We need a really strong micro servo for people who build small rock crawlers, model aeroplanes and 450-size helicopters. They already have the mounts and linkages, so it has to drop in: a 23.4 x 12.4 mm cut-out, held by four 2 mm screws on a 28.4 x 7.1 mm rectangle or by two on the centreline, 28.4 apart. The shaft sits 6 mm off the middle of the cut-out, toward the lead. It takes the usual 25-tooth, 5 mm horns with an M2.5 screw, and plugs onto three 0.64 mm pins at 2.54 pitch. From its underside to the tip of the shaft I can give you 35 mm.

It should run on anything from 4.8 to 8.4 V and take ordinary servo pulses. On a two-cell pack I want 0.74 N m at stall (7.5 kg on a 10 mm arm, with that 74 N link pull across the end of the shaft), 0.22 N m for as long as the customer likes, and 60 degrees in 0.09 s on 7.4 V. Travel is 90 degrees each way, with no more than 1.5 degrees of play. The receiver can spare 18 W on average. People use these in dry weather, so don't spend anything on waterproofing, but they do strip gears and must be able to change them.

Keep it under 30 g with everything in the bag. Put in horns that offer link points from 8 to 16 mm off the shaft, on one side, two or four, plus screws for the two-screw mount. We'll sell about 3,000 a year. This is a premium product: cost comes after strength and feel, though I don't want money spent where nobody would notice.

**Design reasoning**

**What 0.74 N m asks of a 12 mm body**

The cut-out leaves a body of 23 x 12 mm with 0.2 mm of room all round. Everything follows from that width. I take the strongest motor that goes in: a bought coreless one, 11.9 mm across and 13.8 long, giving 27,000 rpm and 6 mN m at 7.4 V with a stall current of 2.3 A. A 10 mm can of the same length has only 70 % of the volume, and I'd expect its torque to fall about as much.

At 8.4 V this motor would overload the gears, so the firmware limits its mean voltage to 7.2 V. The winding has 7.4 / 2.3 = 3.2 ohms, and I allow 0.19 for bridge, lead and plug. Stall current is then 7.2 / 3.4 = 2.1 A and motor torque 5.5 mN m. With a gear efficiency of 0.68, which is my estimate, 0.74 N m needs a ratio of about 199. Speed agrees: 0.09 s for 60 degrees is 111 rpm, or 22,100 rpm at the motor, against 26,300 free at 7.2 V. A ratio of 250 would miss the speed even without friction, and 150 would give only 0.56 N m.

**Four stages on two lines**

The motor stands upright at the end away from the lead, at x = -5, and the output is at x = 6. With 1 mm side walls the gears have a room 10 mm wide. Three stages would save a gear. But after a 5.25 first stage the other two would need about 6.2 each, and on 6 mm centres that means wheels of 10.3 mm pitch diameter. They don't fit. So there are four stages: 8:42, 12:48, 16:44 and 9:31, which make 199:1.

Separate shafts for them all would need length that I don't have. The gears therefore alternate between two lines: an arbor at x = 0 and the output's own axis. The first gear runs free on the arbor, and the second runs free on a 2 mm stem under the output gear. The second gear's pinion has 16 teeth because of that stem. Its root is 0.47 mm outside the bore; twelve teeth would leave 0.07.

The first three stages have module 0.2. The last has module 0.3 and a 2.8 mm face, because its teeth carry 0.74 N m / 4.65 mm = 159 N. Its pinion is solid with the arbor, in case-hardened 16MnCr5. Bored to run on a 1.5 mm pin, it would keep only 0.34 mm under its teeth. I turn and hob it, which works because both pivots are thinner than the tooth roots and let the hob run out. The third gear must then be a separate wheel: it is keyed on the turned-down teeth, and centred by a ground seat with 0.02 mm of interference.

The first and second gears each have a pinion standing directly on a wheel, where no hob can run out. I have them metal injection moulded in 42CrMo4, bored, hardened, and then ground on both ends. The third gear is moulded as well, for its keyed bore. The output gear combines wheel, spline, stop tab and stem, so it is moulded too, in 16MnCr5, then turned, tapped, case-hardened and ground. At this volume the moulds are a real expense, but these gears are what the customer pays for.

**Holding the output shaft**

The output runs in two ball bearings: a 5 x 8 x 2 under the boss and a 2 x 7 x 2.5 in the deck, 9.35 mm apart between centres. The last mesh pushes with 159 / cos 25° = 176 N, and the link pulls with 74 N at the shaft's tip. Each in its own worst direction of pull, the upper bearing gets 109 + 110 = 219 N and the lower one 67 + 36 = 103 N. A link sits on the horn about 1 mm higher, which adds some 8 N to each. The lower bearing is inside its static rating of about 130 N. The upper one, at about 120 N, is not. A bearing of 9 mm outside would leave 0.1 mm of wall in the 9.2 mm boss, and its wider way in through the roof would take more than half of the face that stops the output's travel, so the overload at stall stays open. Before release the seat needs another bearing, perhaps a bronze bush of the same size at 227 / (5 x 2) = 23 MPa, whose friction and play must be worked out. At the lasting torque it sees about 65 N.

The stem bends most where its fillet begins, 4.15 mm above the lower bearing's middle: 103 x 4.15 / 0.78 mm³ = 550 MPa, before the notch and the second gear's own push. That is why the output gear has a tough core under its hard case. Whether it lasts, with the notch, the higher link and repeated stalls, isn't shown and must be worked out. The arbor turns in two bronze bushes, at an estimated 50 and 75 MPa at stall.

A potentiometer under the deck grips a flat on the stem, so it reads the shaft itself with no gear between. Its track covers 210 degrees. A tab on the output wheel meets the case at 97 degrees each way, before the track ends.

**A case that is also the gearbox**

Zinc castings would add about 10 g and break the 30 g limit. Moulded nylon would hold the motor's heat in and give under the bearings. I mill the case from 6061-T6 and anodise it black. Milling needs no casting tool for 3,000 sets, and the bearing seats would have to be cut anyway.

The motor goes in from below and the gears from above, so there are three pieces: a middle with a deck, a top and a cover. Short lips locate them, and four M1.4 x 22 screws from below clamp all three, with 3 mm of thread in the top. The motor's bore is as wide as the case. I open a 3.5 mm window in each side, where the wall would run out to nothing. The thinnest walls left are 0.26 mm at the windows' edges and 0.4 between motor and screw holes.

The ears are 1.4 mm thick. They have four 2.3 mm holes and an open slot at each end for the two-screw mount.

**Wires, assembly and gear changes**

The board lies in the cover under the motor, with a polyester sheet between it and the metal floor. The three lead wires leave through a rubber grommet trapped in a notch. The motor and sensor wires have loops of slack, so the cover comes off with the board still connected.

Lower bearing and bush are pressed in first, then the motor is bonded. First gear, second gear, arbor and output gear drop in from above with grease, and the top closes over them. The sensor is pushed on from below with the output at neutral, then come grommet, cover and screws. For new gears, the owner takes out the four screws and lifts off the top; apart from the motor with its pinion, nothing in the train is glued to the case.

The horns are glass-filled nylon, moulded with a slightly tight spline socket.

**Check against the brief**

- Screw pattern, shaft position, spline and plug: met, with holes on 28.4 x 7.1 mm, slots that take screws 28.4 apart, the shaft 6 mm toward the lead, 25 teeth with an M2.5 thread, and three sockets at 2.54 mm.
- Cut-out: missed. The grommet stands 2.8 mm out, so the servo would have to go in tilted, lead end first. But the top of the lead is 7.8 mm above the underside, and even with the rubber squeezed flat that slant takes √(23² + 7.8²) = 24.3 mm. The lead must leave through the underside, within the 3.5 mm of height to spare; to be worked out, and tried in a real mount.
- Height: met, 31.5 of 35 mm.
- Mass: 23.0 g with the kit by estimate; to be weighed.
- Stall torque: 5.5 mN m x 199 x 0.68 = 0.74 N m. There is no margin, and it rests on the efficiency; to be tested.
- Lasting 0.22 N m: about 0.6 A and at least 1.3 W in the winding, more if the current comes in pulses; to be tested for heat. There is no brake, so holding a load takes current.
- Speed: to be tested. Friction may take 16 % of the free speed.
- Supply and pulses: the board takes 4.8 to 8.4 V and reads the pulses on the white wire. I expect about 0.5 N m at 4.8 V; to be tested.
- Power: 8.4² / 3.4 x 0.86 = 17.8 W at stall, against 18. Not shown, since without my guessed 0.19 ohms it would be nearly 19; to be measured, and above 18 the firmware must cut the voltage further, which still leaves 18 / 8.4 = 2.1 A, the current that the stall torque above is worked out with.
- Travel: met, 90 degrees each way.
- Play: about 1 degree estimated; to be tested.
- Gear changes: met for all but the motor's own pinion, which stays with the bonded motor. For that one I'd sell the lower half as a spare, wired, with its motor in and its neutral and scale set at the works in a master top and gears, at most of a servo's price; whether that will do is a question to the buyer, still open. The third gear is changed together with its pinion, and the output gear with its upper bearing, since they are pressed together.
- Link points: met. One-sided points run from 8 to 18.6 mm, two-sided ones from 7.3 to 16 and four-sided ones from 8 to 16. A single horn with its first hole at 9.8 mm would miss the inner end by 1.8. Double and cross arms of 17.2 and 11.9 mm, with their last holes at 14.7 and 9.5, would miss the outer end by 1.3 and 6.5; the longer ones add about 0.3 g.
- Screws: met for the two-screw mount, with one spare. A four-screw mount needs one more.
- Dry use: met. The windows are open, so it is not for mud.
- Cost: not costed.

The weak spots are the upper bearing at stall, more so with a link in the long cross horn's 7.3 mm holes, which then pulls 101 N and brings the lower bearing to its rating too, and the last mesh, whose flanks see an estimated 2,260 MPa there; how many stalls they stand has to be calculated. The stop is the third: driven into it at stall, the tab presses the aluminium with 165 N / 0.67 mm² = 250 MPa, close to yield. The controller stays 7 degrees short of it, but a fault could run the motor into it: that blow has still to be added, and may call for a steel stop.

**No way yet into the customer's mount**

The lead's way out through the underside is not in the model that follows. That, the upper bearing, and the sums and tests still open hold up its release; the spare half uses parts it already has, but must be on sale by then.

design.py (build123d, millimetres) builds the pieces and their assembly, and ends with product, the parts list, where each made piece names the folder of its shop programs. Its other words: bodies: what moves as one, the first standing still; joins: how the copies of a body hold; joints: a tree, each at 0 in the pose drawn; stops: copies that meet at the end of a range; couples: gears, screws, belts and cables; cables: drawn only; order: each copy with the way it comes from, and how far; show: about six seconds of the product at work; beside: lies by the product; in_place: wound, tied or threaded where it sits; yearly: how many are made in a year; spec: the ratings, loads, sizes and flows of such a product; drives: what moves each axis; tolerances: datums, sizes and fits that matter, by piece. Part 1 of 2:

FILE: design.py
"""High-voltage digital micro servo with a coreless motor, metal gears and a milled aluminium case, and its kit."""

from math import acos, atan2, cos, degrees, pi, radians, sin, tan

from build123d import *


# Case. X runs toward the lead, Z up along the output; heights count from the underside of the cover.
CASE_L, CASE_W, CASE_H = 23, 12, 27.5
CASE_R = 0.8  # upright corners
TOP_CHAMFER = 0.5
LOWER_SEAM = 2.9
UPPER_SEAM = 19.9
BOSS_D, BOSS_H, BOSS_CHAMFER = 9.2, 1, 0.4
EAR_Z, EAR_T = 20.7, 1.4
EAR_SPAN, EAR_W, EAR_R = 32.2, 11, 2
EAR_BLEND = 1.5  # where an ear's side runs into the corner of the case
EAR_ROOT_R, EAR_EDGE_R = 0.3, 0.2  # the blend of its top into the end wall, and its tumbled edges
EAR_HOLE_D, EAR_HOLE_X, EAR_HOLE_Y, EAR_HOLE_EDGE = 2.3, 28.4, 7.1, 0.15
EAR_SLOT_W, EAR_SLOT_X, EAR_SLOT_R = 2.4, 13.6, 0.3
WINDOW_W, WINDOW_Y = 3.5, 5.85
LIP_H, LIP_PLAY, LIP_LEAD = 0.7, 0.03, 0.15  # locating lips at both seams
LIP_L, LIP_W, LIP_R, REBATE_H = 17, 11, 1.5, 0.8  # upper lip and its rebate
SEAT_LEAD = 0.2  # lead-in of bores and seats
SCREW_X, SCREW_Y = 10.3, 4.8
SCREW_D, SCREW_PITCH, SCREW_L, SCREW_HOLE = 1.4, 0.3, 22, 1.5
SCREW_HEAD_D, SCREW_HEAD_H = 2.2, 0.7
THREAD_DEPTH, CORE_DEPTH = 3.7, 4.6  # in the top case
CORNER_R, CORNER_H = 1.4, 0.9  # the cover's corners are cut back for the screw heads

# Axes
OUTPUT_X, MOTOR_X = 6, -5
ARBOR_X = 0
TRAVEL, OVERTRAVEL = 90, 7  # the controller's range each way from neutral, and the way from there to the stops

# Rooms inside the case
DECK_Z = 18.8
ROOF_Z = 24.9
GEAR_ROOM_R, GEAR_ROOM_X = 5, -5.5  # a slot from there to the output axis
WELLS = [(ARBOR_X, 8.8), (OUTPUT_X, 2 * GEAR_ROOM_R)]  # x, diameter: they centre first and second gear until the shafts go in
VAULT_D, VAULT_X, VAULT_Z = 8, -6.5, 26.7  # the roof is hollowed over the motor
TRACK_W, TRACK_Z = 1.5, 25.95  # the stop tab's track, which ends under the upper bearing's seat
BAY_R, BAY_X, BAY_Z = 5.3, 5.7, 15  # room for the sensor and the wires
NOTCH_W, NOTCH_Z = 5, 8.9  # for the grommet
COVER_FLOOR, COVER_ROOM_L, COVER_ROOM_W, LEDGE_GAP = 0.5, 20.9, 9.6, 19.2

MOTOR_D, MOTOR_Z, MOTOR_L, MOTOR_R = 11.9, 18.2, 13.8, 0.6
MOTOR_BORE = 12
CAP_D, CAP_H = 11.4, 0.4
NOSE_D, NOSE_H, NOSE_HOLE = 3, 0.6, 3.05
MOTOR_SHAFT, MOTOR_SHAFT_OUT = 1, 1.7
PINION_SEAT_D, PINION_L = 0.7, 1  # the motor is sold with its pinion on the stepped end of the shaft
TAG_X, TAG_Y, TAG_SIZE = 4.1, 3, (1.2, 0.8, 0.5)  # solder tags

# Module, teeth of pinion and wheel, the pinion's shift (the wheel's is its negative), pressure angle: 199 to 1 in all
STAGES = [(0.2, 8, 42, 0.45, 20), (0.2, 12, 48, 0.5, 20), (0.2, 16, 44, 0.5, 25), (0.3, 9, 31, 0.4, 25)]
PINION_FORM = [(0.9, 1.25), (1, 1.1), (0.9, 1.1), (0.9, 1.25)]  # addendum and dedendum in modules
WHEEL_FORM = [(0.9, 1.1), (0.8, 1.2), (0.9, 1.1), (1.05, 1.1)]  # their tips pass clear of the pinions' roots
BACKLASH = [0.04, 0.04, 0.03, 0.03]  # comes off the wheels; with the bores' play it makes about 1 degree at the output
END_FLOAT = 0.1  # of the stack on each axis
WHEEL_Z = [(19, 19.5), (19.65, 20.25), (20.4, 21.8), (21.95, 24.75)]  # the last is the output's
SECOND_HUB_D = 2.9  # the second gear stands with it on the lower bearing's inner ring
RUN, RUN_BAND = 0.03, 0.025  # running clearance on a diameter, and how much wider a gear's bore may be
PRESS = 0.01  # interference of the bushes
ROOT_R, SHAFT_LEAD = 0.25, 0.1  # fillet where a pivot or the stem leaves its gear, and chamfer of a pivot's end

# The third pinion is cut on its own arbor, which carries the first gear and turns in two bronze bushes
BUSH_BORE, BUSH_D, BUSH_PLAY = 1.5, 2.5, 0.015
UPPER_BUSH_L, UPPER_BUSH_Z = 2, WHEEL_Z[3][1] + END_FLOAT
LOWER_BUSH_L, BUSH_FLANGE_D, BUSH_FLANGE_T, BUSH_EDGE = 0.75, 3.2, WHEEL_Z[0][0] - DECK_Z, 0.05
ARBOR_D, ARBOR_Z, ARBOR_TOP = BUSH_BORE - BUSH_PLAY, 18.3, 26.6
STUB_D, KEY_PLAY = 2.7, 0.04  # its teeth are turned down to this, and key the third gear with this play all round
STUB_SEAT_D, STUB_SEAT_Z, STUB_PRESS = 3, 21.1, 0.02  # the gear's ground seat above the keys, its floor and its interference
STUB_LAND_D = STUB_SEAT_D + STUB_PRESS  # there the teeth are ground to this, and centre the gear
STUB_LAND_Z = STUB_SEAT_Z + (STUB_LAND_D - STUB_D) / 2  # a cone leads up to it, so the keys find their way before the press begins

# Output gear. The spline is the 25-tooth, 5 mm one of micro servos.
SPLINE_TEETH, SPLINE_MODULE, SPLINE_ANGLE, SPLINE_FORM = 25, 0.18, 30, (1, 1.2)
SPLINE_D, SPLINE_Z, SPLINE_TOP, SPLINE_CHAMFER = 4.95, 28.5, 31.5, 0.35
SPLINE_RUN_OUT = 0.7  # its grooves grow shallow toward the boss
SHAFT_HOLE = 5.2  # in the boss
HORN_THREAD, HORN_PITCH, HORN_MOUTH, HORN_THREAD_DEPTH, HORN_CORE_DEPTH = 2.5, 0.45, 2.7, 3.6, 4.5
HUB_D = 5.7
TAB_Z, TAB_ARC = 25.8, 5  # stop tab: its top, under the bearing, and the angle to each round end
TRACK_R, TRACK_END = GEAR_ROOM_R - TRACK_W / 2, TRAVEL + OVERTRAVEL + TAB_ARC
STEM_Z, STEM_FLAT, STEM_FLAT_Z = 13.4, 0.5, 15.8  # the stem's end; its flat's distance from the axis, and end

# Bearings MR85 and MR72: bore, outside, width, and the height of the lower face
UPPER_BEARING, UPPER_BEARING_Z = (5, 8, 2), 25.9
LOWER_BEARING, LOWER_BEARING_Z = (2, 7, 2.5), 16.3
UPPER_RELIEF_D, UPPER_RELIEF_H, LOWER_RELIEF_D = 6.8, 0.1, 5.8  # a shoulder touches the outer ring only
RING_FIT = 0.005  # the upper inner and lower outer rings are this tight; the other two slip on with this play
UPPER_SEAT_D, UPPER_JOURNAL_D = UPPER_BEARING[1] + RING_FIT, UPPER_BEARING[0] + RING_FIT
UPPER_SEAT_Z = UPPER_BEARING_Z + UPPER_BEARING[2] + END_FLOAT
PASSAGE_D = 8.2  # leads the upper bearing through the roof to its seat
LOWER_SEAT_D, STEM_D = LOWER_BEARING[1] - RING_FIT, LOWER_BEARING[0] - RING_FIT

# Sensor
POT_D, POT_H, POT_Z, POT_PLAY, POT_FLOOR = 9, 2.6, 15.6, 0.05, 0.3
POT_KEY_D, POT_KEY_ANGLE = 2, 135  # the notch for a rib on its rim, which puts the middle of its track at neutral
POT_ROTOR_D, POT_GRIP = 3.6, 0.02  # the rotor's D hole is this much smaller than the stem, so there is no lost motion
POT_LUG_X, POT_LUG_PITCH, POT_LUG_SIZE = -3.3, 1.6, (0.8, 0.8, 1.2)

# Board and its wire holes (x, y)
BOARD_L, BOARD_W, BOARD_T, BOARD_Z = 20.6, 9.3, 0.6, 2.25
LEAD_PADS, LEAD_PAD_HOLE = [(5.5, y) for y in (1.7, 0, -1.7)], 0.7  # ground, plus, signal
POT_PADS, POT_PAD_HOLE = [(OUTPUT_X + POT_LUG_X, k * POT_LUG_PITCH) for k in (1, 0, -1)], 0.5
MOTOR_PADS, MOTOR_PAD_HOLE = [(3.9, y) for y in (3.5, -3.5)], 0.6
SHEET_L, SHEET_W, SHEET_T = 18.6, 9, 0.1

# Grommet, lead and plug
LEAD_Z, WIRE_D = 7.2, 1.2
BOOT_L = 2.8
BOOT_ROOT, BOOT_TIP = (6.6, 4.8, 1.5), (5.6, 2.8, 1.1)  # width, height, corner radius
FLANGE_X, FLANGE_W, FLANGE_TOP = 9.3, 6.4, 9.6  # inside the wall
LEAD_GRIP = 0.2  # the grommet's slot is this much smaller than the lead
MOTOR_WIRE_D, POT_WIRE_D = 0.6, 0.6
LOOP_R, LOOP_X, LOOP_Z = 1.9, 6.8, 9  # their slack lies in the bay, so that the cover lifts off with the board
PLUG_L, PLUG_W, PLUG_T, PLUG_PITCH = 14, 7.9, 2.5, 2.54  # three sockets for 0.64 square pins at 2.54
PLUG_GRIP_L, PLUG_GRIP_H = 4, 0.7
PLUG_CELL, PLUG_ENTRY, PLUG_NOSE = 1.6, 1, 1
LATCH_Z, LATCH_L, LATCH_GAP = 5.4, 4.6, 1
LATCH_PANEL_W, LATCH_PANEL_DEPTH = 7.3, 0.2  # the latches lie in a sunk panel
PLUG_AT, PLUG_LEAN, PLUG_HEADING = (22.7, -2.7, 4.4), 24, -12.5
HANK_AT, HANK_HEADING = (28.3, -6.2, 0), -22
# The white wire's way up to the folded lead (along the hank's plane, across it, height), and through it (along, height).
RISE = [(-11.4, 0.9, 8), (-8.2, 0.9, 10.5), (-5.2, 0.4, 14.7)]
HANK = [(-2.5, 18.2), (-0.8, 21), (-0.2, 24.4), (0.1, 28), (0.3, 31), (1.5, 33.7), (4.4, 34.7), (7.3, 32.6), (8.4, 28.7),
        (7.7, 25.3), (6.3, 22), (5.1, 19.2), (4.6, 15.6), (4.2, 10.9), (3.7, 4.9), (2.5, 1.5), (0, 0.7), (-1.9, 2.4), (-2.3, 5.2),
        (-1.5, 8.3), (0.3, 12.4), (1.6, 16), (2, 19.2), (2.3, 22.4), (2.5, 25.9), (2.9, 29.9), (4.3, 32), (5.7, 29.3),
        (5, 25.9), (3.7, 22.6), (3.2, 19.4), (2.7, 15.8), (1.5, 12), (-0.2, 8), (-1, 5), (0.2, 2.1), (2.3, 4.7), (2.9, 11),
        (3.5, 15.8), (4.1, 19.4), (5, 22.4), (6.4, 25.7), (7, 29), (6.3, 31.9), (4.4, 33.3), (2.4, 32.6), (1.6, 30.2), (1.3, 26.5),
        (1, 23), (0.6, 20.4)]
TIE_W, TIE_T, TIE_SECTIONS = 2, 0.5, 60
# The twist tie's way: along the hank's plane, across it, and height.
TIE = [(1.5, 4, 19.6), (5, 3.9, 17.8), (6.1, 1.3, 17.2), (5, -1.3, 17.9), (1.5, -1.4, 19.8), (-1.7, -1.3, 21.2), (-2.8, 1.3, 21.4),
       (-1.6, 3.9, 21.8), (1.8, 4, 21.6), (5.5, 3.9, 20), (6.6, 1.3, 19.4), (5.5, -1.3, 20.1), (1.8, -1.4, 22), (-0.9, -1.3, 23.5),
       (-1.7, 1.3, 24), (-0.7, 3.9, 24), (3, 4, 23.8), (7, 3.9, 22.4), (8.7, 1.3, 22), (8, -1.3, 23.4), (5.6, -1.4, 26.2)]

# Horns. Z = 0 is the mouth of the socket.
HORN_H, HORN_HUB_D, HORN_ARM_T, HORN_EDGE, HORN_DRAFT = 4.5, 7.6, 1.7, 0.4, 1
SOCKET_DEPTH, SOCKET_GRIP = 2.7, 0.02  # the socket is this much smaller than the spline, and pushes on without play
HORN_BORE, RECESS_D, RECESS_DEPTH, LINK_HOLE = 2.7, 5.4, 0.6, 1
SINGLE_ARM, SINGLE_HOLES = (21, 2.6), (8, 10.5, 13, 16, 18.6)  # reach and tip radius; radii of the link holes
DOUBLE_ARM, DOUBLE_HOLES = (18.5, 2.4), (8, 10.7, 13.3, 16)
LONG_ARM, LONG_HOLES = (17, 2.3), (10, 12.3, 14.7)
SHORT_ARM, SHORT_HOLES = (9.4, 2), (7.3,)
PAD_R, PAD_H = 8.3, 0.6  # the long cross is thicker in the middle
CROSS_ARM, CROSS_HOLES = (18.4, 2.5), (8, 10.7, 13.3, 16)

HORN_SCREW_L, HORN_SCREW_HEAD_D, HORN_SCREW_HEAD_H, HORN_SCREW_RIM = 4, 5, 1.7, 0.3
MOUNT_D, MOUNT_CORE, MOUNT_PITCH, MOUNT_L, MOUNT_POINT = 2, 1.4, 0.8, 8, 2.4
POINT_SECTIONS, POINT_TAPER = 24, 0.85  # the thread runs on to the tip, and shrinks by this share
MOUNT_WASHER_D, MOUNT_WASHER_T, MOUNT_HEAD_D, MOUNT_HEAD_H = 5, 0.5, 3.7, 1.7

# Where the kit lies: x, y and heading
SINGLE_AT, DOUBLE_AT, LONG_AT, CROSS_AT = (31.7, -30.4, 145), (15.2, -33.4, -45), (-3, -33.3, -52.5), (4.4, -54.5, -52.5)
HORN_SCREW_AT = (35.9, -41.9)
MOUNT_AT = [(17.5, -51.4, -50), (26, -52.1, 62), (15.2, -58.8, -47)]

ON_FLOOR = (Align.CENTER, Align.CENTER, Align.MIN)
HANGING = (Align.CENTER, Align.CENTER, Align.MAX)
SCREW_PLACES = [(i * SCREW_X, j * SCREW_Y) for i in (-1, 1) for j in (-1, 1)]
EAR_HOLES = [(i * EAR_HOLE_X / 2, j * EAR_HOLE_Y / 2) for i in (-1, 1) for j in (-1, 1)]
BOSS_TOP = CASE_H + BOSS_H
AXLE_D = [ARBOR_D + RUN, STEM_D + RUN]  # the bores of the first and second gears
POT_SEAT = POT_D + POT_PLAY
POT_KEY_AT = (POT_D / 2 * cos(radians(POT_KEY_ANGLE)), POT_D / 2 * sin(radians(POT_KEY_ANGLE)))


def level(z):
    return Plane.XY.offset(z)


def polar(r, angle):
    return r * cos(angle), r * sin(angle)


def bore(x, d, z0, z1, lead=0.0):
    """Cuts an upright hole on the centre plane from its mouth z0 to z1."""
    way = 1 if z1 > z0 else -1
    with Locations(Plane((x, 0, z0), z_dir=(0, 0, way))):
        Cylinder(d / 2, abs(z1 - z0), align=ON_FLOOR, mode=Mode.SUBTRACT)
        if lead:
            Cone(d / 2 + lead, d / 2, lead, align=ON_FLOOR, mode=Mode.SUBTRACT)


def turned(points):
    """The half section of a round piece, from (radius, height) corners."""
    with BuildSketch(Plane.XZ) as half:
        with BuildLine():
            Polyline(*points, close=True)
        make_face()
    return half.sketch


# Outlines of the case


def case_outline():
    with BuildSketch() as plan:
        RectangleRounded(CASE_L, CASE_W, CASE_R)
    return plan.sketch


def ear_blank():
    with BuildSketch() as plan:
        RectangleRounded(EAR_SPAN, EAR_W, EAR_R)
        add(case_outline())
        fillet([v for v in plan.vertices() if abs(abs(v.Y) - EAR_W / 2) < 1e-6 and abs(v.X) < CASE_L / 2], EAR_BLEND)
    return plan.sketch


def ear_outline():
    with BuildSketch() as plan:
        add(ear_blank())
        for side in (-1, 1):
            with Locations((side * (EAR_SLOT_X + EAR_SLOT_W), 0)):
                SlotCenterToCenter(2 * EAR_SLOT_W, EAR_SLOT_W, mode=Mode.SUBTRACT)
        fillet([v for v in plan.vertices() if abs(abs(v.X) - EAR_SPAN / 2) < 1e-6 and abs(v.Y) < EAR_SLOT_W], EAR_SLOT_R)
    return plan.sketch


def gear_room():
    with BuildSketch() as plan:
        with Locations(((GEAR_ROOM_X + OUTPUT_X) / 2, 0)):
            SlotCenterToCenter(OUTPUT_X - GEAR_ROOM_X, 2 * GEAR_ROOM_R)
    return plan.sketch


def track(angle):
    """The stop tab's track, out to an angle each way."""
    with BuildSketch() as plan:
        with BuildLine():
            middle = CenterArc((0, 0), TRACK_R, -angle, 2 * angle)
        SlotArc(middle, TRACK_W)
    return plan.sketch


def upper_lip(play=0.0):
    with BuildSketch() as plan:
        RectangleRounded(LIP_L - 2 * play, LIP_W - 2 * play, LIP_R - play)
    return plan.sketch


def lower_room(play=0.0):
    """The motor's seat and the sensor's bay, as they open toward the cover."""
    with BuildSketch() as plan:
        with Locations(((MOTOR_X + BAY_X) / 2, 0)):
            SlotCenterToCenter(BAY_X - MOTOR_X, 2 * (BAY_R - play))
        with Locations((MOTOR_X, 0)):
            Circle(MOTOR_BORE / 2 - play)
        if play:
            fillet([v for v in plan.vertices() if MOTOR_X < v.X < 0], LIP_R)
    return plan.sketch


def pot_outline(play=0.0):
    """The sensor with the rib on its rim; with play, its recess."""
    with BuildSketch() as plan:
        Circle((POT_D + play) / 2)
        with Locations(POT_KEY_AT):
            Circle((POT_KEY_D - POT_PLAY + play) / 2)
    return plan.sketch


def ear_roots():
    """The blend round the foot of the walls, as far as it lies on the ears."""
    with BuildPart() as roots:
        with Locations((0, 0, EAR_Z + EAR_T)):
            Box(EAR_SPAN, EAR_SPAN, EAR_T / 2, align=HANGING)
        with BuildSketch(level(EAR_Z + EAR_T)):
            add(case_outline())
        extrude(amount=EAR_T)
        fillet(roots.faces().filter_by(Plane.XY).sort_by(Axis.Z)[1].inner_wires()[0].edges(), EAR_ROOT_R)
        with BuildSketch(level(EAR_Z)):
            add(ear_outline())
            offset(amount=-EAR_EDGE_R)
        extrude(amount=2 * EAR_T, mode=Mode.INTERSECT)
    return roots.part


def make_top_case():
    with BuildPart() as top:
        with BuildSketch(level(EAR_Z)):
            add(ear_outline())
        extrude(amount=EAR_T)
        fillet(top.edges().filter_by(Plane.XY), EAR_EDGE_R)
        with BuildSketch(level(UPPER_SEAM)):
            add(case_outline())
        extrude(amount=CASE_H - UPPER_SEAM)
        add(ear_roots())
        chamfer(top.edges().group_by(Axis.Z)[-1], TOP_CHAMFER)
        with Locations((OUTPUT_X, 0, CASE_H)):
            Cylinder(BOSS_D / 2, BOSS_H, align=ON_FLOOR)
        chamfer(top.edges().group_by(Axis.Z)[-1], BOSS_CHAMFER)
        with Locations(*[Plane((x, y, z), z_dir=(0, 0, way)) for x, y in EAR_HOLES for z, way in ((EAR_Z, -1), (EAR_Z + EAR_T, 1))]):
            CounterSinkHole(EAR_HOLE_D / 2, EAR_HOLE_D / 2 + EAR_HOLE_EDGE, EAR_T / 2, 90)
        with BuildSketch(level(UPPER_SEAM)):
            add(gear_room())
        extrude(amount=ROOF_Z - UPPER_SEAM, mode=Mode.SUBTRACT)
        with BuildSketch(level(UPPER_SEAM)):  # rebate for the middle case's lip
            add(upper_lip())
        extrude(amount=REBATE_H, mode=Mode.SUBTRACT)
        extrude(Pos(OUTPUT_X, 0, ROOF_Z) * track(TRACK_END), amount=TRACK_Z - ROOF_Z, dir=(0, 0, 1), mode=Mode.SUBTRACT)
        bore(VAULT_X, VAULT_D, ROOF_Z, VAULT_Z)
        bore(OUTPUT_X, PASSAGE_D, ROOF_Z, TRACK_Z)
        bore(OUTPUT_X, UPPER_SEAT_D, TRACK_Z, UPPER_SEAT_Z, (PASSAGE_D - UPPER_SEAT_D) / 2)
        bore(OUTPUT_X, UPPER_RELIEF_D, UPPER_SEAT_Z, UPPER_SEAT_Z + UPPER_RELIEF_H)
        bore(OUTPUT_X, SHAFT_HOLE, UPPER_SEAT_Z, BOSS_TOP)
        bore(ARBOR_X, BUSH_D, ROOF_Z, UPPER_BUSH_Z + UPPER_BUSH_L, BUSH_EDGE)
        with Locations(*[(x, y, UPPER_SEAM) for x, y in SCREW_PLACES]):  # M1.4
            Cylinder(SCREW_D / 2, THREAD_DEPTH, align=ON_FLOOR, mode=Mode.SUBTRACT)
            Cylinder((SCREW_D - SCREW_PITCH) / 2, CORE_DEPTH, align=ON_FLOOR, mode=Mode.SUBTRACT)
    return top.part


def make_middle_case():
    with BuildPart() as middle:
        with BuildSketch(level(LOWER_SEAM)):
            add(case_outline())
            with Locations(*SCREW_PLACES):
                Circle(SCREW_HOLE / 2, mode=Mode.SUBTRACT)
        extrude(amount=UPPER_SEAM - LOWER_SEAM)
        with BuildSketch(level(UPPER_SEAM)):
            add(upper_lip(LIP_PLAY))
        extrude(amount=LIP_H)
        chamfer(middle.edges().group_by(Axis.Z)[-1], LIP_LEAD)
        with BuildSketch(level(UPPER_SEAM)):
            add(gear_room())
        extrude(amount=LIP_H, mode=Mode.SUBTRACT)
        for x, d in WELLS:
            bore(x, d, UPPER_SEAM, DECK_Z)
        with BuildSketch(level(LOWER_SEAM)):
            add(lower_room())
        extrude(amount=BAY_Z - LOWER_SEAM, mode=Mode.SUBTRACT)
        with BuildSketch(level(LOWER_SEAM)):  # the motor is as wide as the case, and shows through both walls
            with Locations((MOTOR_X, 0)):
                Circle(MOTOR_BORE / 2)
            with Locations((MOTOR_X, -WINDOW_Y), (MOTOR_X, WINDOW_Y)):
                Circle(WINDOW_W / 2)
        extrude(amount=MOTOR_Z - LOWER_SEAM, mode=Mode.SUBTRACT)
        with Locations((CASE_L / 2, 0, LOWER_SEAM)):
            Box(NOTCH_W, NOTCH_W, NOTCH_Z - LOWER_SEAM, align=ON_FLOOR, mode=Mode.SUBTRACT)
        with BuildSketch(level(BAY_Z)):
            with Locations((OUTPUT_X, 0)):
                add(pot_outline(POT_PLAY))
        extrude(amount=POT_Z - BAY_Z, mode=Mode.SUBTRACT)
        bore(OUTPUT_X, LOWER_RELIEF_D, POT_Z, DECK_Z)
        bore(OUTPUT_X, LOWER_SEAT_D, DECK_Z, LOWER_BEARING_Z, SEAT_LEAD)
        bore(MOTOR_X, NOSE_HOLE, MOTOR_Z, UPPER_SEAM)
        bore(ARBOR_X, BUSH_D, DECK_Z, MOTOR_Z - SEAT_LEAD, BUSH_EDGE)
    return middle.part


def corner_cuts():
    with BuildSketch() as plan:
        for x, y in SCREW_PLACES:
            with Locations((x + CORNER_R * x / SCREW_X, y + CORNER_R * y / SCREW_Y)):
                RectangleRounded(4 * CORNER_R, 4 * CORNER_R, CORNER_R)
    return plan.sketch


def make_bottom_cover():
    with BuildPart() as cover:
        with BuildSketch():
            add(case_outline())
            with Locations(*SCREW_PLACES):
                Circle(SCREW_HOLE / 2, mode=Mode.SUBTRACT)
        extrude(amount=LOWER_SEAM)
        with BuildSketch(level(LOWER_SEAM)):
            add(lower_room(LIP_PLAY))
        extrude(amount=LIP_H)
        chamfer(cover.edges().group_by(Axis.Z)[-1], LIP_LEAD)
        extrude(corner_cuts(), amount=CORNER_H, mode=Mode.SUBTRACT)
        with BuildSketch(level(BOARD_Z)):
            SlotOverall(COVER_ROOM_L, COVER_ROOM_W)
        extrude(amount=LOWER_SEAM + LIP_H - BOARD_Z, mode=Mode.SUBTRACT)
        with BuildSketch(level(COVER_FLOOR)):  # shorter, which leaves a ledge under each end of the board
            SlotOverall(LEDGE_GAP, COVER_ROOM_W)
        extrude(amount=BOARD_Z - COVER_FLOOR, mode=Mode.SUBTRACT)
    return cover.part


# Gears


def tooth_circles(module, teeth, shift, form):
    """The radii of root and tip."""
    addendum, dedendum = form
    return module * (teeth / 2 + shift - dedendum), module * (teeth / 2 + shift + addendum)


def toothed(module, teeth, shift, form, pressure, backlash=0.0, grown=0.0):
    """An involute outline with a tooth on +X and one full radius in each root; grown moves it outward all round."""
    alpha = radians(pressure)
    base = module * teeth / 2 * cos(alpha)
    root, tip = (r + grown for r in tooth_circles(module, teeth, shift, form))
    thick = module * (pi / 2 + 2 * shift * tan(alpha)) - backlash + 2 * grown / cos(alpha)

    def roll(r):
        return acos(min(base / r, 1))

    def half(r):
        return thick / (module * teeth) + tan(alpha) - alpha - tan(roll(r)) + roll(r)

    foot = root
    for _ in range(30):  # finds where the root's radius runs into the flank
        gap = pi / teeth - half(foot)
        foot += root - foot * (cos(roll(foot)) - sin(gap)) / cos(roll(foot) + gap)
    radii = [foot + (tip - foot) * t for t in (0, 0.1, 0.3, 0.6, 1)]
    with BuildSketch() as plan:
        with BuildLine():
            for k in range(teeth):
                middle, following = 2 * pi * k / teeth, 2 * pi * (k + 1) / teeth
                for side in (-1, 1):
                    Spline(*[polar(r, middle + side * half(r)) for r in radii])
                ThreePointArc(*[polar(tip, middle + side * half(tip)) for side in (-1, 0, 1)])
                ThreePointArc(polar(foot, middle + half(foot)), polar(root, middle + pi / teeth), polar(foot, following - half(foot)))
        make_face()
    return plan.sketch


def pinion_teeth(stage):
    module, teeth, _, shift, pressure = STAGES[stage]
    return toothed(module, teeth, shift, PINION_FORM[stage], pressure)


def wheel_teeth(stage):
    """A wheel of even count is turned by half a pitch, so that a gap faces its pinion."""
    module, _, teeth, shift, pressure = STAGES[stage]
    return Rot(0, 0, 0 if teeth % 2 else 180 / teeth) * toothed(module, teeth, -shift, WHEEL_FORM[stage], pressure, BACKLASH[stage])


LAST_MODULE, LAST_PINION, LAST_WHEEL, LAST_SHIFT, LAST_PRESSURE = STAGES[3]
PINION_TIP_R = tooth_circles(LAST_MODULE, LAST_PINION, LAST_SHIFT, PINION_FORM[3])[1]
OUTPUT_TIP_R = tooth_circles(LAST_MODULE, LAST_WHEEL, -LAST_SHIFT, WHEEL_FORM[3])[1]
GEAR_FOOT_Z = [WHEEL_Z[0][0], DECK_Z]  # the faces that the first and second gears stand on


def compound_gear(stage, stock=0.0):
    """The wheel of a stage with the next stage's pinion on top of it. stock stays in the bore and on both ends."""
    (z0, z1), foot, top = WHEEL_Z[stage], GEAR_FOOT_Z[stage] - stock, WHEEL_Z[stage + 2][0] + stock
    with BuildPart() as gear:
        if GEAR_FOOT_Z[stage] < z0:
            with Locations((0, 0, foot)):
                Cylinder(SECOND_HUB_D / 2, z0 - foot, align=ON_FLOOR)
        else:
            z0 = foot
        extrude(level(z0) * wheel_teeth(stage), amount=z1 - z0)
        extrude(level(z1) * pinion_teeth(stage + 1), amount=top - z1)
        bore(0, AXLE_D[stage] - 2 * stock, top - stock, foot, ROOT_R + stock)  # the chamfer clears the shaft's fillet
        if stock:
            bore(0, AXLE_D[stage] + 2 * ROOT_R, top, top - stock)
    return gear.part


def make_first_gear():
    return compound_gear(0)


def make_second_gear():
    return compound_gear(1)


def keyed_bore():
    """The room for the third pinion's turned-down teeth."""
    module, teeth, _, shift, pressure = STAGES[3]
    with BuildSketch() as plan:
        add(toothed(module, teeth, shift, PINION_FORM[3], pressure, grown=KEY_PLAY))
        Circle(STUB_D / 2 + KEY_PLAY, mode=Mode.INTERSECT)
    return plan.sketch


def third_gear(stock=0.0):
    """A plain wheel, pressed on the pinion's stub up to the full teeth. stock stays on both faces and in the seat."""
    z0, z1 = WHEEL_Z[2][0] - stock, WHEEL_Z[2][1] + stock
    with BuildPart() as gear:
        extrude(level(z0) * wheel_teeth(2), amount=z1 - z0)
        extrude(level(z0) * keyed_bore(), amount=z1 - z0, mode=Mode.SUBTRACT)
        bore(0, STUB_SEAT_D - 2 * stock, z1, STUB_SEAT_Z)
    return gear.part


def make_third_gear():
    return third_gear()


def pivot(d, root, end, lead):
    """The half section of a shaft that leaves a gear's face at height root with a fillet, and ends with a chamfer."""
    r, way = d / 2, 1 if end > root else -1
    with BuildSketch(Plane.XZ) as half:
        with BuildLine():
            Polyline((r + ROOT_R, root), (0, root), (0, end), (r - lead, end), (r, end - way * lead), (r, root + way * ROOT_R))
            TangentArc((r, root + way * ROOT_R), (r + ROOT_R, root), tangent=(0, -way))
        make_face()
    return half.sketch


def make_third_pinion():
    (z0, z1), top = WHEEL_Z[2], WHEEL_Z[3][1]
    with BuildPart() as pinion:
        extrude(level(z0) * pinion_teeth(3), amount=top - z0)
        r, land = STUB_D / 2, STUB_LAND_D / 2
        revolve(turned([(r - SHAFT_LEAD, z0), (STUB_D, z0), (STUB_D, z1), (land, z1), (land, STUB_LAND_Z), (r, STUB_SEAT_Z),
                        (r, z0 + SHAFT_LEAD)]), Axis.Z, mode=Mode.SUBTRACT)
        revolve(pivot(ARBOR_D, z0, ARBOR_Z, SHAFT_LEAD), Axis.Z)
        revolve(pivot(ARBOR_D, top, ARBOR_TOP, SHAFT_LEAD), Axis.Z)
    return pinion.part


def flatted(d, flat):
    """A round with a flat toward +X."""
    with BuildSketch() as plan:
        Circle(d / 2)
        with Locations((flat, 0)):
            Rectangle(d, d, align=(Align.MIN, Align.CENTER), mode=Mode.SUBTRACT)
    return plan.sketch


def tab_outline():
    """The stop tab stands on three teeth that never mesh; its round ends lie flat on the ends of the track."""
    with BuildSketch() as plan:
        add(track(TAB_ARC))
        Circle(OUTPUT_TIP_R, mode=Mode.INTERSECT)
    return plan.sketch


SPLINE_SHIFT = (SPLINE_D / SPLINE_MODULE - SPLINE_TEETH) / 2 - SPLINE_FORM[0]
SPLINE_ROOT_R = tooth_circles(SPLINE_MODULE, SPLINE_TEETH, SPLINE_SHIFT, SPLINE_FORM)[0]


def spline_outline(grown=0.0):
    return toothed(SPLINE_MODULE, SPLINE_TEETH, SPLINE_SHIFT, SPLINE_FORM, SPLINE_ANGLE, grown=grown)


def output_head(stock=0.0):
    """The output gear from the wheel up, as it is moulded. stock stays under the wheel, and on the journal and its shoulder."""
    z0, z1 = WHEEL_Z[3][0] - stock, WHEEL_Z[3][1]
    r, c, journal, shoulder_z = SPLINE_D / 2, SPLINE_CHAMFER, UPPER_JOURNAL_D / 2 + stock, UPPER_BEARING_Z + stock
    core, core_z = HORN_THREAD - HORN_PITCH, SPLINE_TOP - HORN_CORE_DEPTH
    with BuildPart() as head:
        extrude(level(z0) * wheel_teeth(3), amount=z1 - z0)
        extrude(level(z0) * tab_outline(), amount=TAB_Z - z0, dir=(0, 0, 1))
        revolve(turned([(0, z1), (HUB_D / 2, z1), (HUB_D / 2, shoulder_z), (journal, shoulder_z), (journal, SPLINE_Z),
                        (SPLINE_ROOT_R - RUN, SPLINE_Z + SPLINE_RUN_OUT), (0, SPLINE_Z + SPLINE_RUN_OUT)]), Axis.Z)
        extrude(level(SPLINE_Z) * spline_outline(), amount=SPLINE_TOP - SPLINE_Z)
        revolve(turned([(r - c, SPLINE_TOP), (r + c, SPLINE_TOP), (r + c, SPLINE_TOP - 2 * c)]), Axis.Z, mode=Mode.SUBTRACT)
        bore(0, core, SPLINE_TOP, core_z, (HORN_MOUTH - core) / 2)
        with Locations((0, 0, core_z)):
            Cone(0, core / 2, 0.3 * core, align=HANGING, mode=Mode.SUBTRACT)
    return head.part


def make_output_gear():
    """One piece from spline to sensor: its stem carries the second gear, runs in the lower bearing and turns the potentiometer."""
    with BuildPart() as gear:
        add(output_head())
        revolve(pivot(STEM_D, WHEEL_Z[3][0], STEM_Z, SEAT_LEAD), Axis.Z)
        with Locations((STEM_FLAT, 0, STEM_FLAT_Z)):
            Box(STEM_D, STEM_D, STEM_FLAT_Z - STEM_Z, align=(Align.MIN, Align.CENTER, Align.MAX), mode=Mode.SUBTRACT)
        bore(0, HORN_THREAD, SPLINE_TOP, SPLINE_TOP - HORN_THREAD_DEPTH)  # M2.5 for the horn screw
    return gear.part


# Bought parts of the drive


def bearing_ring(size, outer):
    """One ring of an open miniature ball bearing; the balls are drawn with the outer one."""
    inside, outside, width = size
    pitch_r, ring = (inside + outside) / 4, (outside - inside) / 8
    ball = 1.2 * ring
    with BuildPart() as part:
        with BuildSketch():
            Circle(outside / 2 if outer else inside / 2 + ring)
            Circle(outside / 2 - ring if outer else inside / 2, mode=Mode.SUBTRACT)
        extrude(amount=width)
        chamfer(part.edges().filter_by(GeomType.CIRCLE).group_by(SortBy.RADIUS)[-1 if outer else 0], 0.1)
        with Locations((0, 0, width / 2)):
            if outer:
                with PolarLocations(pitch_r, round(3 * pitch_r)):
                    Sphere(ball)
            else:
                Torus(pitch_r, ball + RUN, mode=Mode.SUBTRACT)
    return part.part


def make_upper_bearing_outer():
    return bearing_ring(UPPER_BEARING, True)


def make_upper_bearing_inner():
    return bearing_ring(UPPER_BEARING, False)


def make_lower_bearing_outer():
    return bearing_ring(LOWER_BEARING, True)


def make_lower_bearing_inner():
    return bearing_ring(LOWER_BEARING, False)


def make_upper_bush():
    with BuildPart() as bush:
        Cylinder((BUSH_D + PRESS) / 2, UPPER_BUSH_L, align=ON_FLOOR)
        bore(0, BUSH_BORE, 0, UPPER_BUSH_L)
        chamfer(bush.edges().filter_by(GeomType.CIRCLE), LIP_LEAD)
    return bush.part


def make_lower_bush():
    """Z = 0 is the underside of its flange, which stops on the deck."""
    with BuildPart() as bush:
        Cylinder((BUSH_D + PRESS) / 2, LOWER_BUSH_L - BUSH_FLANGE_T, align=HANGING)
        chamfer(bush.edges().group_by(Axis.Z)[0], BUSH_EDGE)
        Cylinder(BUSH_FLANGE_D / 2, BUSH_FLANGE_T, align=ON_FLOOR)
        bore(0, BUSH_BORE, BUSH_FLANGE_T, BUSH_FLANGE_T - LOWER_BUSH_L, BUSH_EDGE)
    return bush.part


def make_motor_can():
    with BuildPart() as can:
        Cylinder(MOTOR_D / 2, MOTOR_L, align=HANGING)
        fillet(can.edges().group_by(Axis.Z)[-1], MOTOR_R)
        Cylinder(NOSE_D / 2, NOSE_H, align=ON_FLOOR)
        bore(0, MOTOR_SHAFT + RUN, NOSE_H, -MOTOR_L)
    return can.part


def make_motor_cap():
    with BuildPart() as cap:
        with Locations((0, 0, -MOTOR_L)):
            Cylinder(CAP_D / 2, CAP_H, align=HANGING)
        with Locations(*[(TAG_X, y, -MOTOR_L - CAP_H / 2) for y in (-TAG_Y, TAG_Y)]):
            Box(*TAG_SIZE, align=HANGING)
    return cap.part


def make_motor_shaft():
    with BuildPart() as shaft:
        with Locations((0, 0, MOTOR_SHAFT_OUT - PINION_L)):
            Cylinder(MOTOR_SHAFT / 2, MOTOR_SHAFT_OUT - PINION_L + MOTOR_L, align=HANGING)
            Cylinder(PINION_SEAT_D / 2, PINION_L, align=ON_FLOOR)
        chamfer(shaft.edges().group_by(Axis.Z)[-1], SHAFT_LEAD)
    return shaft.part


def make_motor_pinion():
    with BuildPart() as pinion:
        extrude(level(MOTOR_SHAFT_OUT - PINION_L) * pinion_teeth(0), amount=PINION_L)
        bore(0, PINION_SEAT_D, MOTOR_SHAFT_OUT, 0)
    return pinion.part


def make_potentiometer():
    with BuildPart() as pot:
        extrude(pot_outline(), amount=POT_H, dir=(0, 0, -1))
        chamfer(pot.edges().group_by(Axis.Z)[-1], LIP_LEAD)
        bore(0, POT_ROTOR_D + 2 * RUN, 0, -POT_H + POT_FLOOR)
        bore(0, STEM_D + 2 * POT_FLOOR, 0, -POT_H)
        with Locations(*[(x - OUTPUT_X, y, -POT_H) for x, y in POT_PADS]):
            Box(*POT_LUG_SIZE, align=HANGING)
    return pot.part


def make_potentiometer_rotor():
    with BuildPart() as rotor:
        with BuildSketch():
            Circle(POT_ROTOR_D / 2)
            add(flatted(STEM_D - POT_GRIP, STEM_FLAT - POT_GRIP / 2), mode=Mode.SUBTRACT)
        extrude(amount=POT_FLOOR - POT_H)
        chamfer(rotor.faces().sort_by(Axis.Z)[-1].inner_wires()[0].edges(), SEAT_LEAD)
    return rotor.part


def recess_wing(top, span, depth, turn):
    """The section of one slot of a cross recess, in a head whose crown is at height top."""
    with BuildSketch(Plane.XZ.rotated((0, 0, turn))) as wing:
        Polygon((-span / 2, top), (-span / 6, top - depth), (span / 6, top - depth), (span / 2, top), align=None)
    return wing.sketch


def cross_recess(head_d, top, depth):
    """Cuts the recess into a head whose crown is at height top."""
    for turn in (0, 90):
        extrude(recess_wing(top, 0.6 * head_d, depth, turn), amount=head_d / 15, both=True, mode=Mode.SUBTRACT)
    with Locations((0, 0, top)):
        Cone(head_d / 20, head_d / 6, depth, align=HANGING, mode=Mode.SUBTRACT)


def threaded_shank(d, core, pitch, length):
    """A rolled thread from z = 0 down: a round that stands off the axis and turns once a pitch."""
    with BuildSketch(level(-length)) as lobe:
        with Locations(((d - core) / 4, 0)):
            Circle((d + core) / 4)
    turn = Solid.extrude_linear_with_rotation(lobe.sketch.face(), (0, 0, 0), (0, 0, pitch), 360)
    with BuildPart() as shank:
        with Locations(*[(0, 0, k * pitch) for k in range(round(length / pitch))]):
            add(turn)
    return shank.part


def make_case_screw():
    with BuildPart() as screw:
        Cylinder(SCREW_HEAD_D / 2, SCREW_HEAD_H, align=ON_FLOOR)
        fillet(screw.edges().group_by(Axis.Z)[-1], 0.6 * SCREW_HEAD_H)
        Cylinder(SCREW_D / 2, SCREW_L, align=HANGING)
        chamfer(screw.edges().group_by(Axis.Z)[0], SCREW_PITCH / 2)
        cross_recess(SCREW_HEAD_D, SCREW_HEAD_H, 0.8 * SCREW_HEAD_H)
    return screw.part


def make_horn_screw():
    core = HORN_THREAD - HORN_PITCH
    with BuildPart() as screw:
        Cylinder(HORN_SCREW_HEAD_D / 2, HORN_SCREW_HEAD_H, align=ON_FLOOR)
        fillet(screw.edges().group_by(Axis.Z)[-1], 0.6 * HORN_SCREW_HEAD_H)
        fillet(screw.edges().group_by(Axis.Z)[0], HORN_SCREW_RIM)
        add(threaded_shank(HORN_THREAD, core, HORN_PITCH, HORN_SCREW_L))
        tip, r = -HORN_SCREW_L, (core - HORN_PITCH / 2) / 2
        revolve(turned([(r, tip), (r + HORN_PITCH, tip), (r + HORN_PITCH, tip + HORN_PITCH)]), Axis.Z, mode=Mode.SUBTRACT)
        cross_recess(HORN_SCREW_HEAD_D, HORN_SCREW_HEAD_H, 0.8 * HORN_SCREW_HEAD_H)
    return screw.part


def make_mounting_screw():
    """A washer-head tapping screw with a coarse thread and a gimlet point."""
    with BuildPart() as screw:
        for k in range(POINT_SECTIONS + 1):
            share = k / POINT_SECTIONS
            down, size = share * MOUNT_POINT, 1 - POINT_TAPER * share ** 2
            with BuildSketch(level(MOUNT_POINT - MOUNT_L - down)):
                with Locations(polar(size * (MOUNT_D - MOUNT_CORE) / 4, -2 * pi * down / MOUNT_PITCH)):
                    Circle(size * (MOUNT_D + MOUNT_CORE) / 4)
        loft()
        add(threaded_shank(MOUNT_D, MOUNT_CORE, MOUNT_PITCH, MOUNT_L - MOUNT_POINT))
        Cylinder(MOUNT_WASHER_D / 2, MOUNT_WASHER_T, align=ON_FLOOR)
        fillet(screw.edges().group_by(Axis.Z)[-1], MOUNT_WASHER_T / 2)
        Cylinder(MOUNT_HEAD_D / 2, MOUNT_HEAD_H, align=ON_FLOOR)
        fillet(screw.edges().group_by(Axis.Z)[-1], MOUNT_HEAD_H / 2)
        cross_recess(MOUNT_HEAD_D, MOUNT_HEAD_H, 0.7 * MOUNT_HEAD_H)
    return screw.part


# Electrics


def make_board():
    with BuildPart() as board:
        with BuildSketch():
            SlotOverall(BOARD_L, BOARD_W)
            for pads, hole in ((LEAD_PADS, LEAD_PAD_HOLE), (POT_PADS, POT_PAD_HOLE), (MOTOR_PADS, MOTOR_PAD_HOLE)):
                with Locations(*pads):
                    Circle(hole / 2, mode=Mode.SUBTRACT)
        extrude(amount=BOARD_T)
    return board.part


def make_insulating_sheet():
    with BuildPart() as sheet:
        with BuildSketch():
            SlotOverall(SHEET_L, SHEET_W)
        extrude(amount=SHEET_T)
    return sheet.part


def lead_slot():
    with BuildSketch(Plane.YZ) as slot:
        with Locations((0, LEAD_Z)):
            SlotOverall(3 * WIRE_D - LEAD_GRIP, WIRE_D - LEAD_GRIP)
    return slot.sketch


def make_grommet():
    with BuildPart() as grommet:
        for x, size in ((CASE_L / 2, BOOT_ROOT), (CASE_L / 2 + BOOT_L, BOOT_TIP)):
            with BuildSketch(Plane.YZ.offset(x)):
                with Locations((0, LEAD_Z)):
                    RectangleRounded(*size)
        loft(ruled=True)
        with BuildSketch(level(LOWER_SEAM)):  # the web fills the notch
            with Locations((CASE_L / 2, 0)):
                Rectangle(CASE_L / 2 - FLANGE_X, NOTCH_W, align=(Align.MAX, Align.CENTER))
            add(lower_room(), mode=Mode.SUBTRACT)
        extrude(amount=NOTCH_Z - LOWER_SEAM)
        with BuildSketch(level(LOWER_SEAM + LIP_H)):  # the flange bears on the inside of the wall
            with Locations((FLANGE_X, 0)):
                Rectangle(FLANGE_W, FLANGE_W, align=(Align.MIN, Align.CENTER))
            add(lower_room(), mode=Mode.INTERSECT)
        extrude(amount=FLANGE_TOP - LOWER_SEAM - LIP_H)
        extrude(lead_slot(), amount=CASE_L, dir=(1, 0, 0), mode=Mode.SUBTRACT)
    return grommet.part


PLUG_WAYS = [(0, k * PLUG_PITCH) for k in (1, 0, -1)]


def make_plug_housing():
    """Stands on its mating face; the latches are toward -X."""
    with BuildPart() as plug:
        Box(PLUG_T, PLUG_W, PLUG_L, align=ON_FLOOR)
        with Locations((PLUG_T / 2, 0, PLUG_L)):
            Box(PLUG_GRIP_H, PLUG_W, PLUG_GRIP_L, align=(Align.MIN, Align.CENTER, Align.MAX))
        chamfer(plug.edges().filter_by(Axis.Z).group_by(Axis.X)[1], 0.4)
        with Locations(*PLUG_WAYS):
            Box(PLUG_ENTRY, PLUG_ENTRY, PLUG_L, align=ON_FLOOR, mode=Mode.SUBTRACT)
            with Locations((0, 0, PLUG_NOSE)):
                Box(PLUG_CELL, PLUG_CELL, PLUG_L, align=ON_FLOOR, mode=Mode.SUBTRACT)
        with Locations((-PLUG_T / 2, 0, LATCH_Z)):
            Box(2 * LATCH_PANEL_DEPTH, LATCH_PANEL_W, LATCH_L, align=ON_FLOOR, mode=Mode.SUBTRACT)
        with BuildSketch(Plane.YZ):
            with Locations(*[(y, LATCH_Z) for _, y in PLUG_WAYS]):
                Rectangle(PLUG_CELL + 0.4, LATCH_L, align=(Align.CENTER, Align.MIN))
                with Locations((0, LATCH_GAP)):
                    Rectangle(PLUG_CELL - 0.4, LATCH_L, align=(Align.CENTER, Align.MIN), mode=Mode.SUBTRACT)
        extrude(amount=-PLUG_T, mode=Mode.SUBTRACT)
    return plug.part


def make_plug_contact():
    side = PLUG_CELL - RUN
    with BuildPart() as contact:
        with Locations((0, 0, PLUG_NOSE)):
            Box(side, side, PLUG_L - 3 * PLUG_NOSE, align=ON_FLOOR)
            Box(0.64, 0.64, LATCH_Z + PLUG_NOSE, align=ON_FLOOR, mode=Mode.SUBTRACT)
        with Locations((0, 0, PLUG_L)):  # the crimp barrel takes the wire
            Cylinder(WIRE_D / 2, 4 * PLUG_NOSE, align=HANGING, mode=Mode.SUBTRACT)
    return contact.part


def make_twist_tie():
    """A flat coated wire, wound two and a half times round the folded lead."""
    way = Spline(*TIE)
    with BuildPart() as tie:
        for k in range(TIE_SECTIONS + 1):
            ahead = way % (k / TIE_SECTIONS)
            with BuildSketch(Plane(way @ (k / TIE_SECTIONS), x_dir=ahead.cross(Vector(0, 0, 1)), z_dir=ahead)):
                Polygon(*[(x * TIE_T / 4, y * TIE_W / 2) for x, y in ((1, -1), (2, 0), (1, 1), (-1, 1), (-2, 0), (-1, -1))])
        loft()
    return tie.part


# Horns


def arm_outline(arm, root_r, angles):
    """Arms of a reach and tip radius that taper from root_r at the hub."""
    reach, tip_r = arm
    lean = acos((root_r - tip_r) / (reach - tip_r))
    (x0, y0), (x1, y1) = polar(root_r, lean), polar(tip_r, lean)
    with BuildSketch() as plan:
        Circle(root_r)
        for angle in angles:
            with Locations(Rot(0, 0, angle)):
                Polygon((x0, -y0), (reach - tip_r + x1, -y1), (reach - tip_r + x1, y1), (x0, y0), align=None)
                with Locations((reach - tip_r, 0)):
                    Circle(tip_r)
    return plan.sketch

def horn(arms, pad=0.0):
    """arms: (arm, root radius, angles, link holes) for each kind. The mould parts under the arms."""
    parting, top = HORN_H - HORN_ARM_T, HORN_H + pad
    with BuildPart() as part:
        with BuildSketch(level(parting)) as plan:
            Circle(HORN_HUB_D / 2)
            for arm, root_r, angles, _ in arms:
                add(arm_outline(arm, root_r, angles))
        extrude(amount=top - parting)
        fillet(part.edges().group_by(Axis.Z)[-1], HORN_EDGE)
        if pad:
            with BuildSketch(level(HORN_H)):
                with GridLocations(4 * PAD_R, 0, 2, 1):
                    Rectangle(3 * PAD_R, HORN_HUB_D)
                Circle(PAD_R, mode=Mode.SUBTRACT)
            extrude(amount=pad, mode=Mode.SUBTRACT)
        Cone(HORN_HUB_D / 2 - parting * tan(radians(HORN_DRAFT)), HORN_HUB_D / 2, parting, align=ON_FLOOR)
        fillet(part.edges().group_by(Axis.Z)[0], HORN_EDGE)
        extrude(spline_outline(-SOCKET_GRIP / 2), amount=SOCKET_DEPTH, mode=Mode.SUBTRACT)
        Cone(SPLINE_D / 2 + 0.1, SPLINE_D / 2 - 0.5, 0.6, align=ON_FLOOR, mode=Mode.SUBTRACT)
        bore(0, RECESS_D, top, HORN_H - RECESS_DEPTH)
        bore(0, HORN_BORE, top, 0)
        with Locations(*[polar(r, radians(angle)) for _, _, angles, holes in arms for angle in angles for r in holes]):
            Cylinder(LINK_HOLE / 2, top, align=ON_FLOOR, mode=Mode.SUBTRACT)
    return part.part


def make_single_horn():
    return horn([(SINGLE_ARM, HORN_HUB_D / 2, [0], SINGLE_HOLES)])


def make_double_horn():
    return horn([(DOUBLE_ARM, HORN_HUB_D / 2, [0, 180], DOUBLE_HOLES)])


def make_long_cross_horn():
    return horn([(LONG_ARM, HORN_HUB_D / 2, [0, 180], LONG_HOLES), (SHORT_ARM, SHORT_ARM[1], [90, 270], SHORT_HOLES)], PAD_H)


def make_cross_horn():
    return horn([(CROSS_ARM, CROSS_ARM[1], [0, 90, 180, 270], CROSS_HOLES)])


# Places


def lying(part, x, y, heading, tilt):
    """The part tipped about its Y axis, turned to a heading and let down on the floor."""
    posed = Rot(0, 0, heading) * Rot(0, tilt, 0) * part
    return Pos(x, y, -posed.bounding_box().min.Z) * posed


def wire(d, finish, points, start, end):
    """A wire of the case through points; it leaves the first toward start and reaches the last toward end."""
    points = [Vector(p) for p in points]
    ways = [Vector(start), *[(b - a).normalized() + (c - b).normalized() for a, b, c in zip(points, points[1:], points[2:])], Vector(end)]
    return {"d": d, "finish": finish, "through": [["case", list(p), list(w.normalized())] for p, w in zip(points, ways)]}


def lead_wire(k, finish):
    """Wire k of the lead (0 is the white one): from its hole in the board through grommet and hank into its contact."""
    x, y = LEAD_PADS[2 - k]
    across, r = (k - 1) * WIRE_D, LEAD_Z - BOARD_Z - BOARD_T
    inside = [(x, y, BOARD_Z + BOARD_T), (x + r * (1 - cos(pi / 4)), (y + across) / 2, LEAD_Z - r * (1 - sin(pi / 4))),
              (x + r, across, LEAD_Z), (CASE_L / 2 + 1, across, LEAD_Z), (CASE_L / 2 + BOOT_L, across, LEAD_Z)]
    hank = [(AT_HANK * Pos(u, n + k * WIRE_D, z)).position for u, n, z in [*RISE, *[(u, 0, z) for u, z in HANK]]]
    plug = [(AT_PLUG * Pos(*PLUG_WAYS[2 - k], z)).position for z in (PLUG_L, PLUG_L - 4 * PLUG_NOSE)]
    return wire(WIRE_D, finish, inside + hank + plug, (0, 0, 1), plug[1] - plug[0])


def bend(x, y, z, *angles):
    """Points on an arc of the inner wires round (x, z)."""
    return [(x + LOOP_R * cos(radians(a)), y, z + LOOP_R * sin(radians(a))) for a in angles]


def pot_wire(k, finish):
    """Up from the board, out toward the lead and back under the sensor to its lug."""
    (x, y), lug_z = POT_PADS[k], POT_Z - POT_H - POT_LUG_SIZE[2] + POT_WIRE_D / 2
    way = [(x, y, BOARD_Z + BOARD_T), *bend(x + LOOP_R, y, lug_z - 3 * LOOP_R, 180, 135, 90),
           *bend(LOOP_X, y, lug_z - LOOP_R, -90, -45, 0, 45, 90), (x + POT_LUG_SIZE[0] / 2, y, lug_z)]
    return wire(POT_WIRE_D, finish, way, (0, 0, 1), (-1, 0, 0))


def motor_wire(k, finish):
    """Up from the board, round in one loop and past its own foot to the motor's tag."""
    x, y = MOTOR_PADS[k]
    side, tag_z = y / abs(y), MOTOR_Z - MOTOR_L - CAP_H / 2 - TAG_SIZE[2] / 2
    inner = y - side * 1.3 * MOTOR_WIRE_D
    way = [(x, y, BOARD_Z + BOARD_T), *bend(x + LOOP_R, y, LOOP_Z, 180, 135, 90, 45, 0),
           *bend(x + LOOP_R, inner, tag_z + LOOP_R, 0, -45, -90), (x, inner, tag_z), (MOTOR_X + TAG_X + TAG_SIZE[0] / 2, side * TAG_Y, tag_z)]
    return wire(MOTOR_WIRE_D, finish, way, (0, 0, 1), (-1, 0, 0))


ON_OUTPUT, ON_ARBOR = Pos(OUTPUT_X, 0, 0), Pos(ARBOR_X, 0, 0)
AT_MOTOR, AT_POT = Pos(MOTOR_X, 0, MOTOR_Z), Pos(OUTPUT_X, 0, POT_Z)
AT_UPPER_BEARING, AT_LOWER_BEARING = Pos(OUTPUT_X, 0, UPPER_BEARING_Z), Pos(OUTPUT_X, 0, LOWER_BEARING_Z)
AT_HANK = Pos(HANK_AT) * Rot(0, 0, HANK_HEADING)
AT_PLUG = Pos(PLUG_AT) * Rot(0, 0, PLUG_HEADING) * Rot(0, PLUG_LEAN, 0)
SINGLE_TILT = degrees(atan2(HORN_H - HORN_ARM_T, SINGLE_ARM[0] - HORN_HUB_D / 2))  # it rests on its hub and its tip
MOUNT_TILT = degrees(atan2((MOUNT_WASHER_D - MOUNT_D) / 2, MOUNT_L - MOUNT_POINT))  # on its washer and its thread

if __name__ == "__main__":
    case_screw, contact, mounting_screw = make_case_screw(), make_plug_contact(), make_mounting_screw()
    assembly = Compound(children=[
        make_middle_case(),  # Middle case-1
        make_top_case(),  # Top case-1
        make_bottom_cover(),  # Bottom cover-1
        *[Pos(x, y, CORNER_H) * Rot(180, 0, 0) * case_screw for x, y in SCREW_PLACES],  # Case screw
        AT_MOTOR * make_motor_can(),  # Motor can-1
        AT_MOTOR * make_motor_cap(),  # Motor brush cap-1
        AT_MOTOR * make_motor_shaft(),  # Motor shaft-1
        AT_MOTOR * make_motor_pinion(),  # Motor pinion-1
        Pos(ARBOR_X, 0, DECK_Z) * make_lower_bush(),  # Lower bush-1
        Pos(ARBOR_X, 0, UPPER_BUSH_Z) * make_upper_bush(),  # Upper bush-1
        ON_ARBOR * make_first_gear(),  # First gear-1
        ON_OUTPUT * make_second_gear(),  # Second gear-1
        ON_ARBOR * make_third_gear(),  # Third gear-1
        ON_ARBOR * make_third_pinion(),  # Third pinion-1
        ON_OUTPUT * make_output_gear(),  # Output gear-1
        AT_UPPER_BEARING * make_upper_bearing_outer(),  # Upper bearing outer ring-1
        AT_UPPER_BEARING * make_upper_bearing_inner(),  # Upper bearing inner ring-1
        AT_LOWER_BEARING * make_lower_bearing_outer(),  # Lower bearing outer ring-1
        AT_LOWER_BEARING * make_lower_bearing_inner(),  # Lower bearing inner ring-1
        AT_POT * make_potentiometer(),  # Potentiometer-1
        AT_POT * make_potentiometer_rotor(),  # Potentiometer rotor-1
        Pos(0, 0, BOARD_Z) * make_board(),  # Control board-1
        Pos(0, 0, COVER_FLOOR) * make_insulating_sheet(),  # Insulating sheet-1
        make_grommet(),  # Grommet-1
        AT_PLUG * make_plug_housing(),  # Plug housing-1
        *[AT_PLUG * Pos(way) * contact for way in PLUG_WAYS],  # Plug contact
        AT_HANK * make_twist_tie(),  # Twist tie-1
        lying(make_single_horn(), *SINGLE_AT, SINGLE_TILT),  # Single horn-1
        lying(make_double_horn(), *DOUBLE_AT, 0),  # Double horn-1
        lying(make_long_cross_horn(), *LONG_AT, 0),  # Long cross horn-1
        lying(make_cross_horn(), *CROSS_AT, 180),  # Cross horn-1
        lying(make_horn_screw(), *HORN_SCREW_AT, 0, 180),  # Horn screw-1
        *[lying(mounting_screw, *at, MOUNT_TILT - 90) for at in MOUNT_AT],  # Mounting screw
    ])

UP, DOWN = [0, 0, 1], [0, 0, -1]
MOTOR = "coreless motor 12 x 14 with pinion of 8 teeth, module 0.2; 7.4 V, 27000 rpm, stall 6 mN m at 2.3 A"
POT = "servo potentiometer 9 mm, 5k linear, 210 degrees, locating rib, hollow rotor for a 2 mm D shaft"
PLUG = "servo power and signal plug, connector with 3 crimp sockets at 2.54 mm, 3 A"
MR85, MR72 = "ball bearing MR85, 5 x 8 x 2", "ball bearing MR72, 2 x 7 x 2.5"
KIT = ["Mounting screw-1", "Mounting screw-2", "Mounting screw-3", "Horn screw-1",
       "Single horn-1", "Double horn-1", "Long cross horn-1", "Cross horn-1"]
CASE_SCREWS = [f"Case screw-{k}" for k in (1, 2, 3, 4)]
PLUG_CONTACTS = [f"Plug contact-{k}" for k in (1, 2, 3)]


def made(folder, material, finish):
    return {"folder": folder, "material": material, "finish": finish}


def bought(name, material, finish, grams, **more):
    return {"bought": name, "material": material, "finish": finish, "grams": grams, **more}


def put(*copies, way=UP, travel=15):
    return {"put": list(copies), "from": way, "travel": travel}


def hinge(name, x, **more):
    return {"name": name, "type": "hinge", "on": "case", "moves": name, "at": [x, 0, DECK_Z], "axis": UP, **more}


def fit(x, d, z, size):
    return {"at": [x, 0, z], "d": d, "size": size}


def mesh(stage, follows, drive, between):
    return {"follows": follows, "drive": drive, "ratio": -STAGES[stage][2] / STAGES[stage][1], "between": between}


product = {
    "name": "Digital micro servo",
    "yearly": 3000,
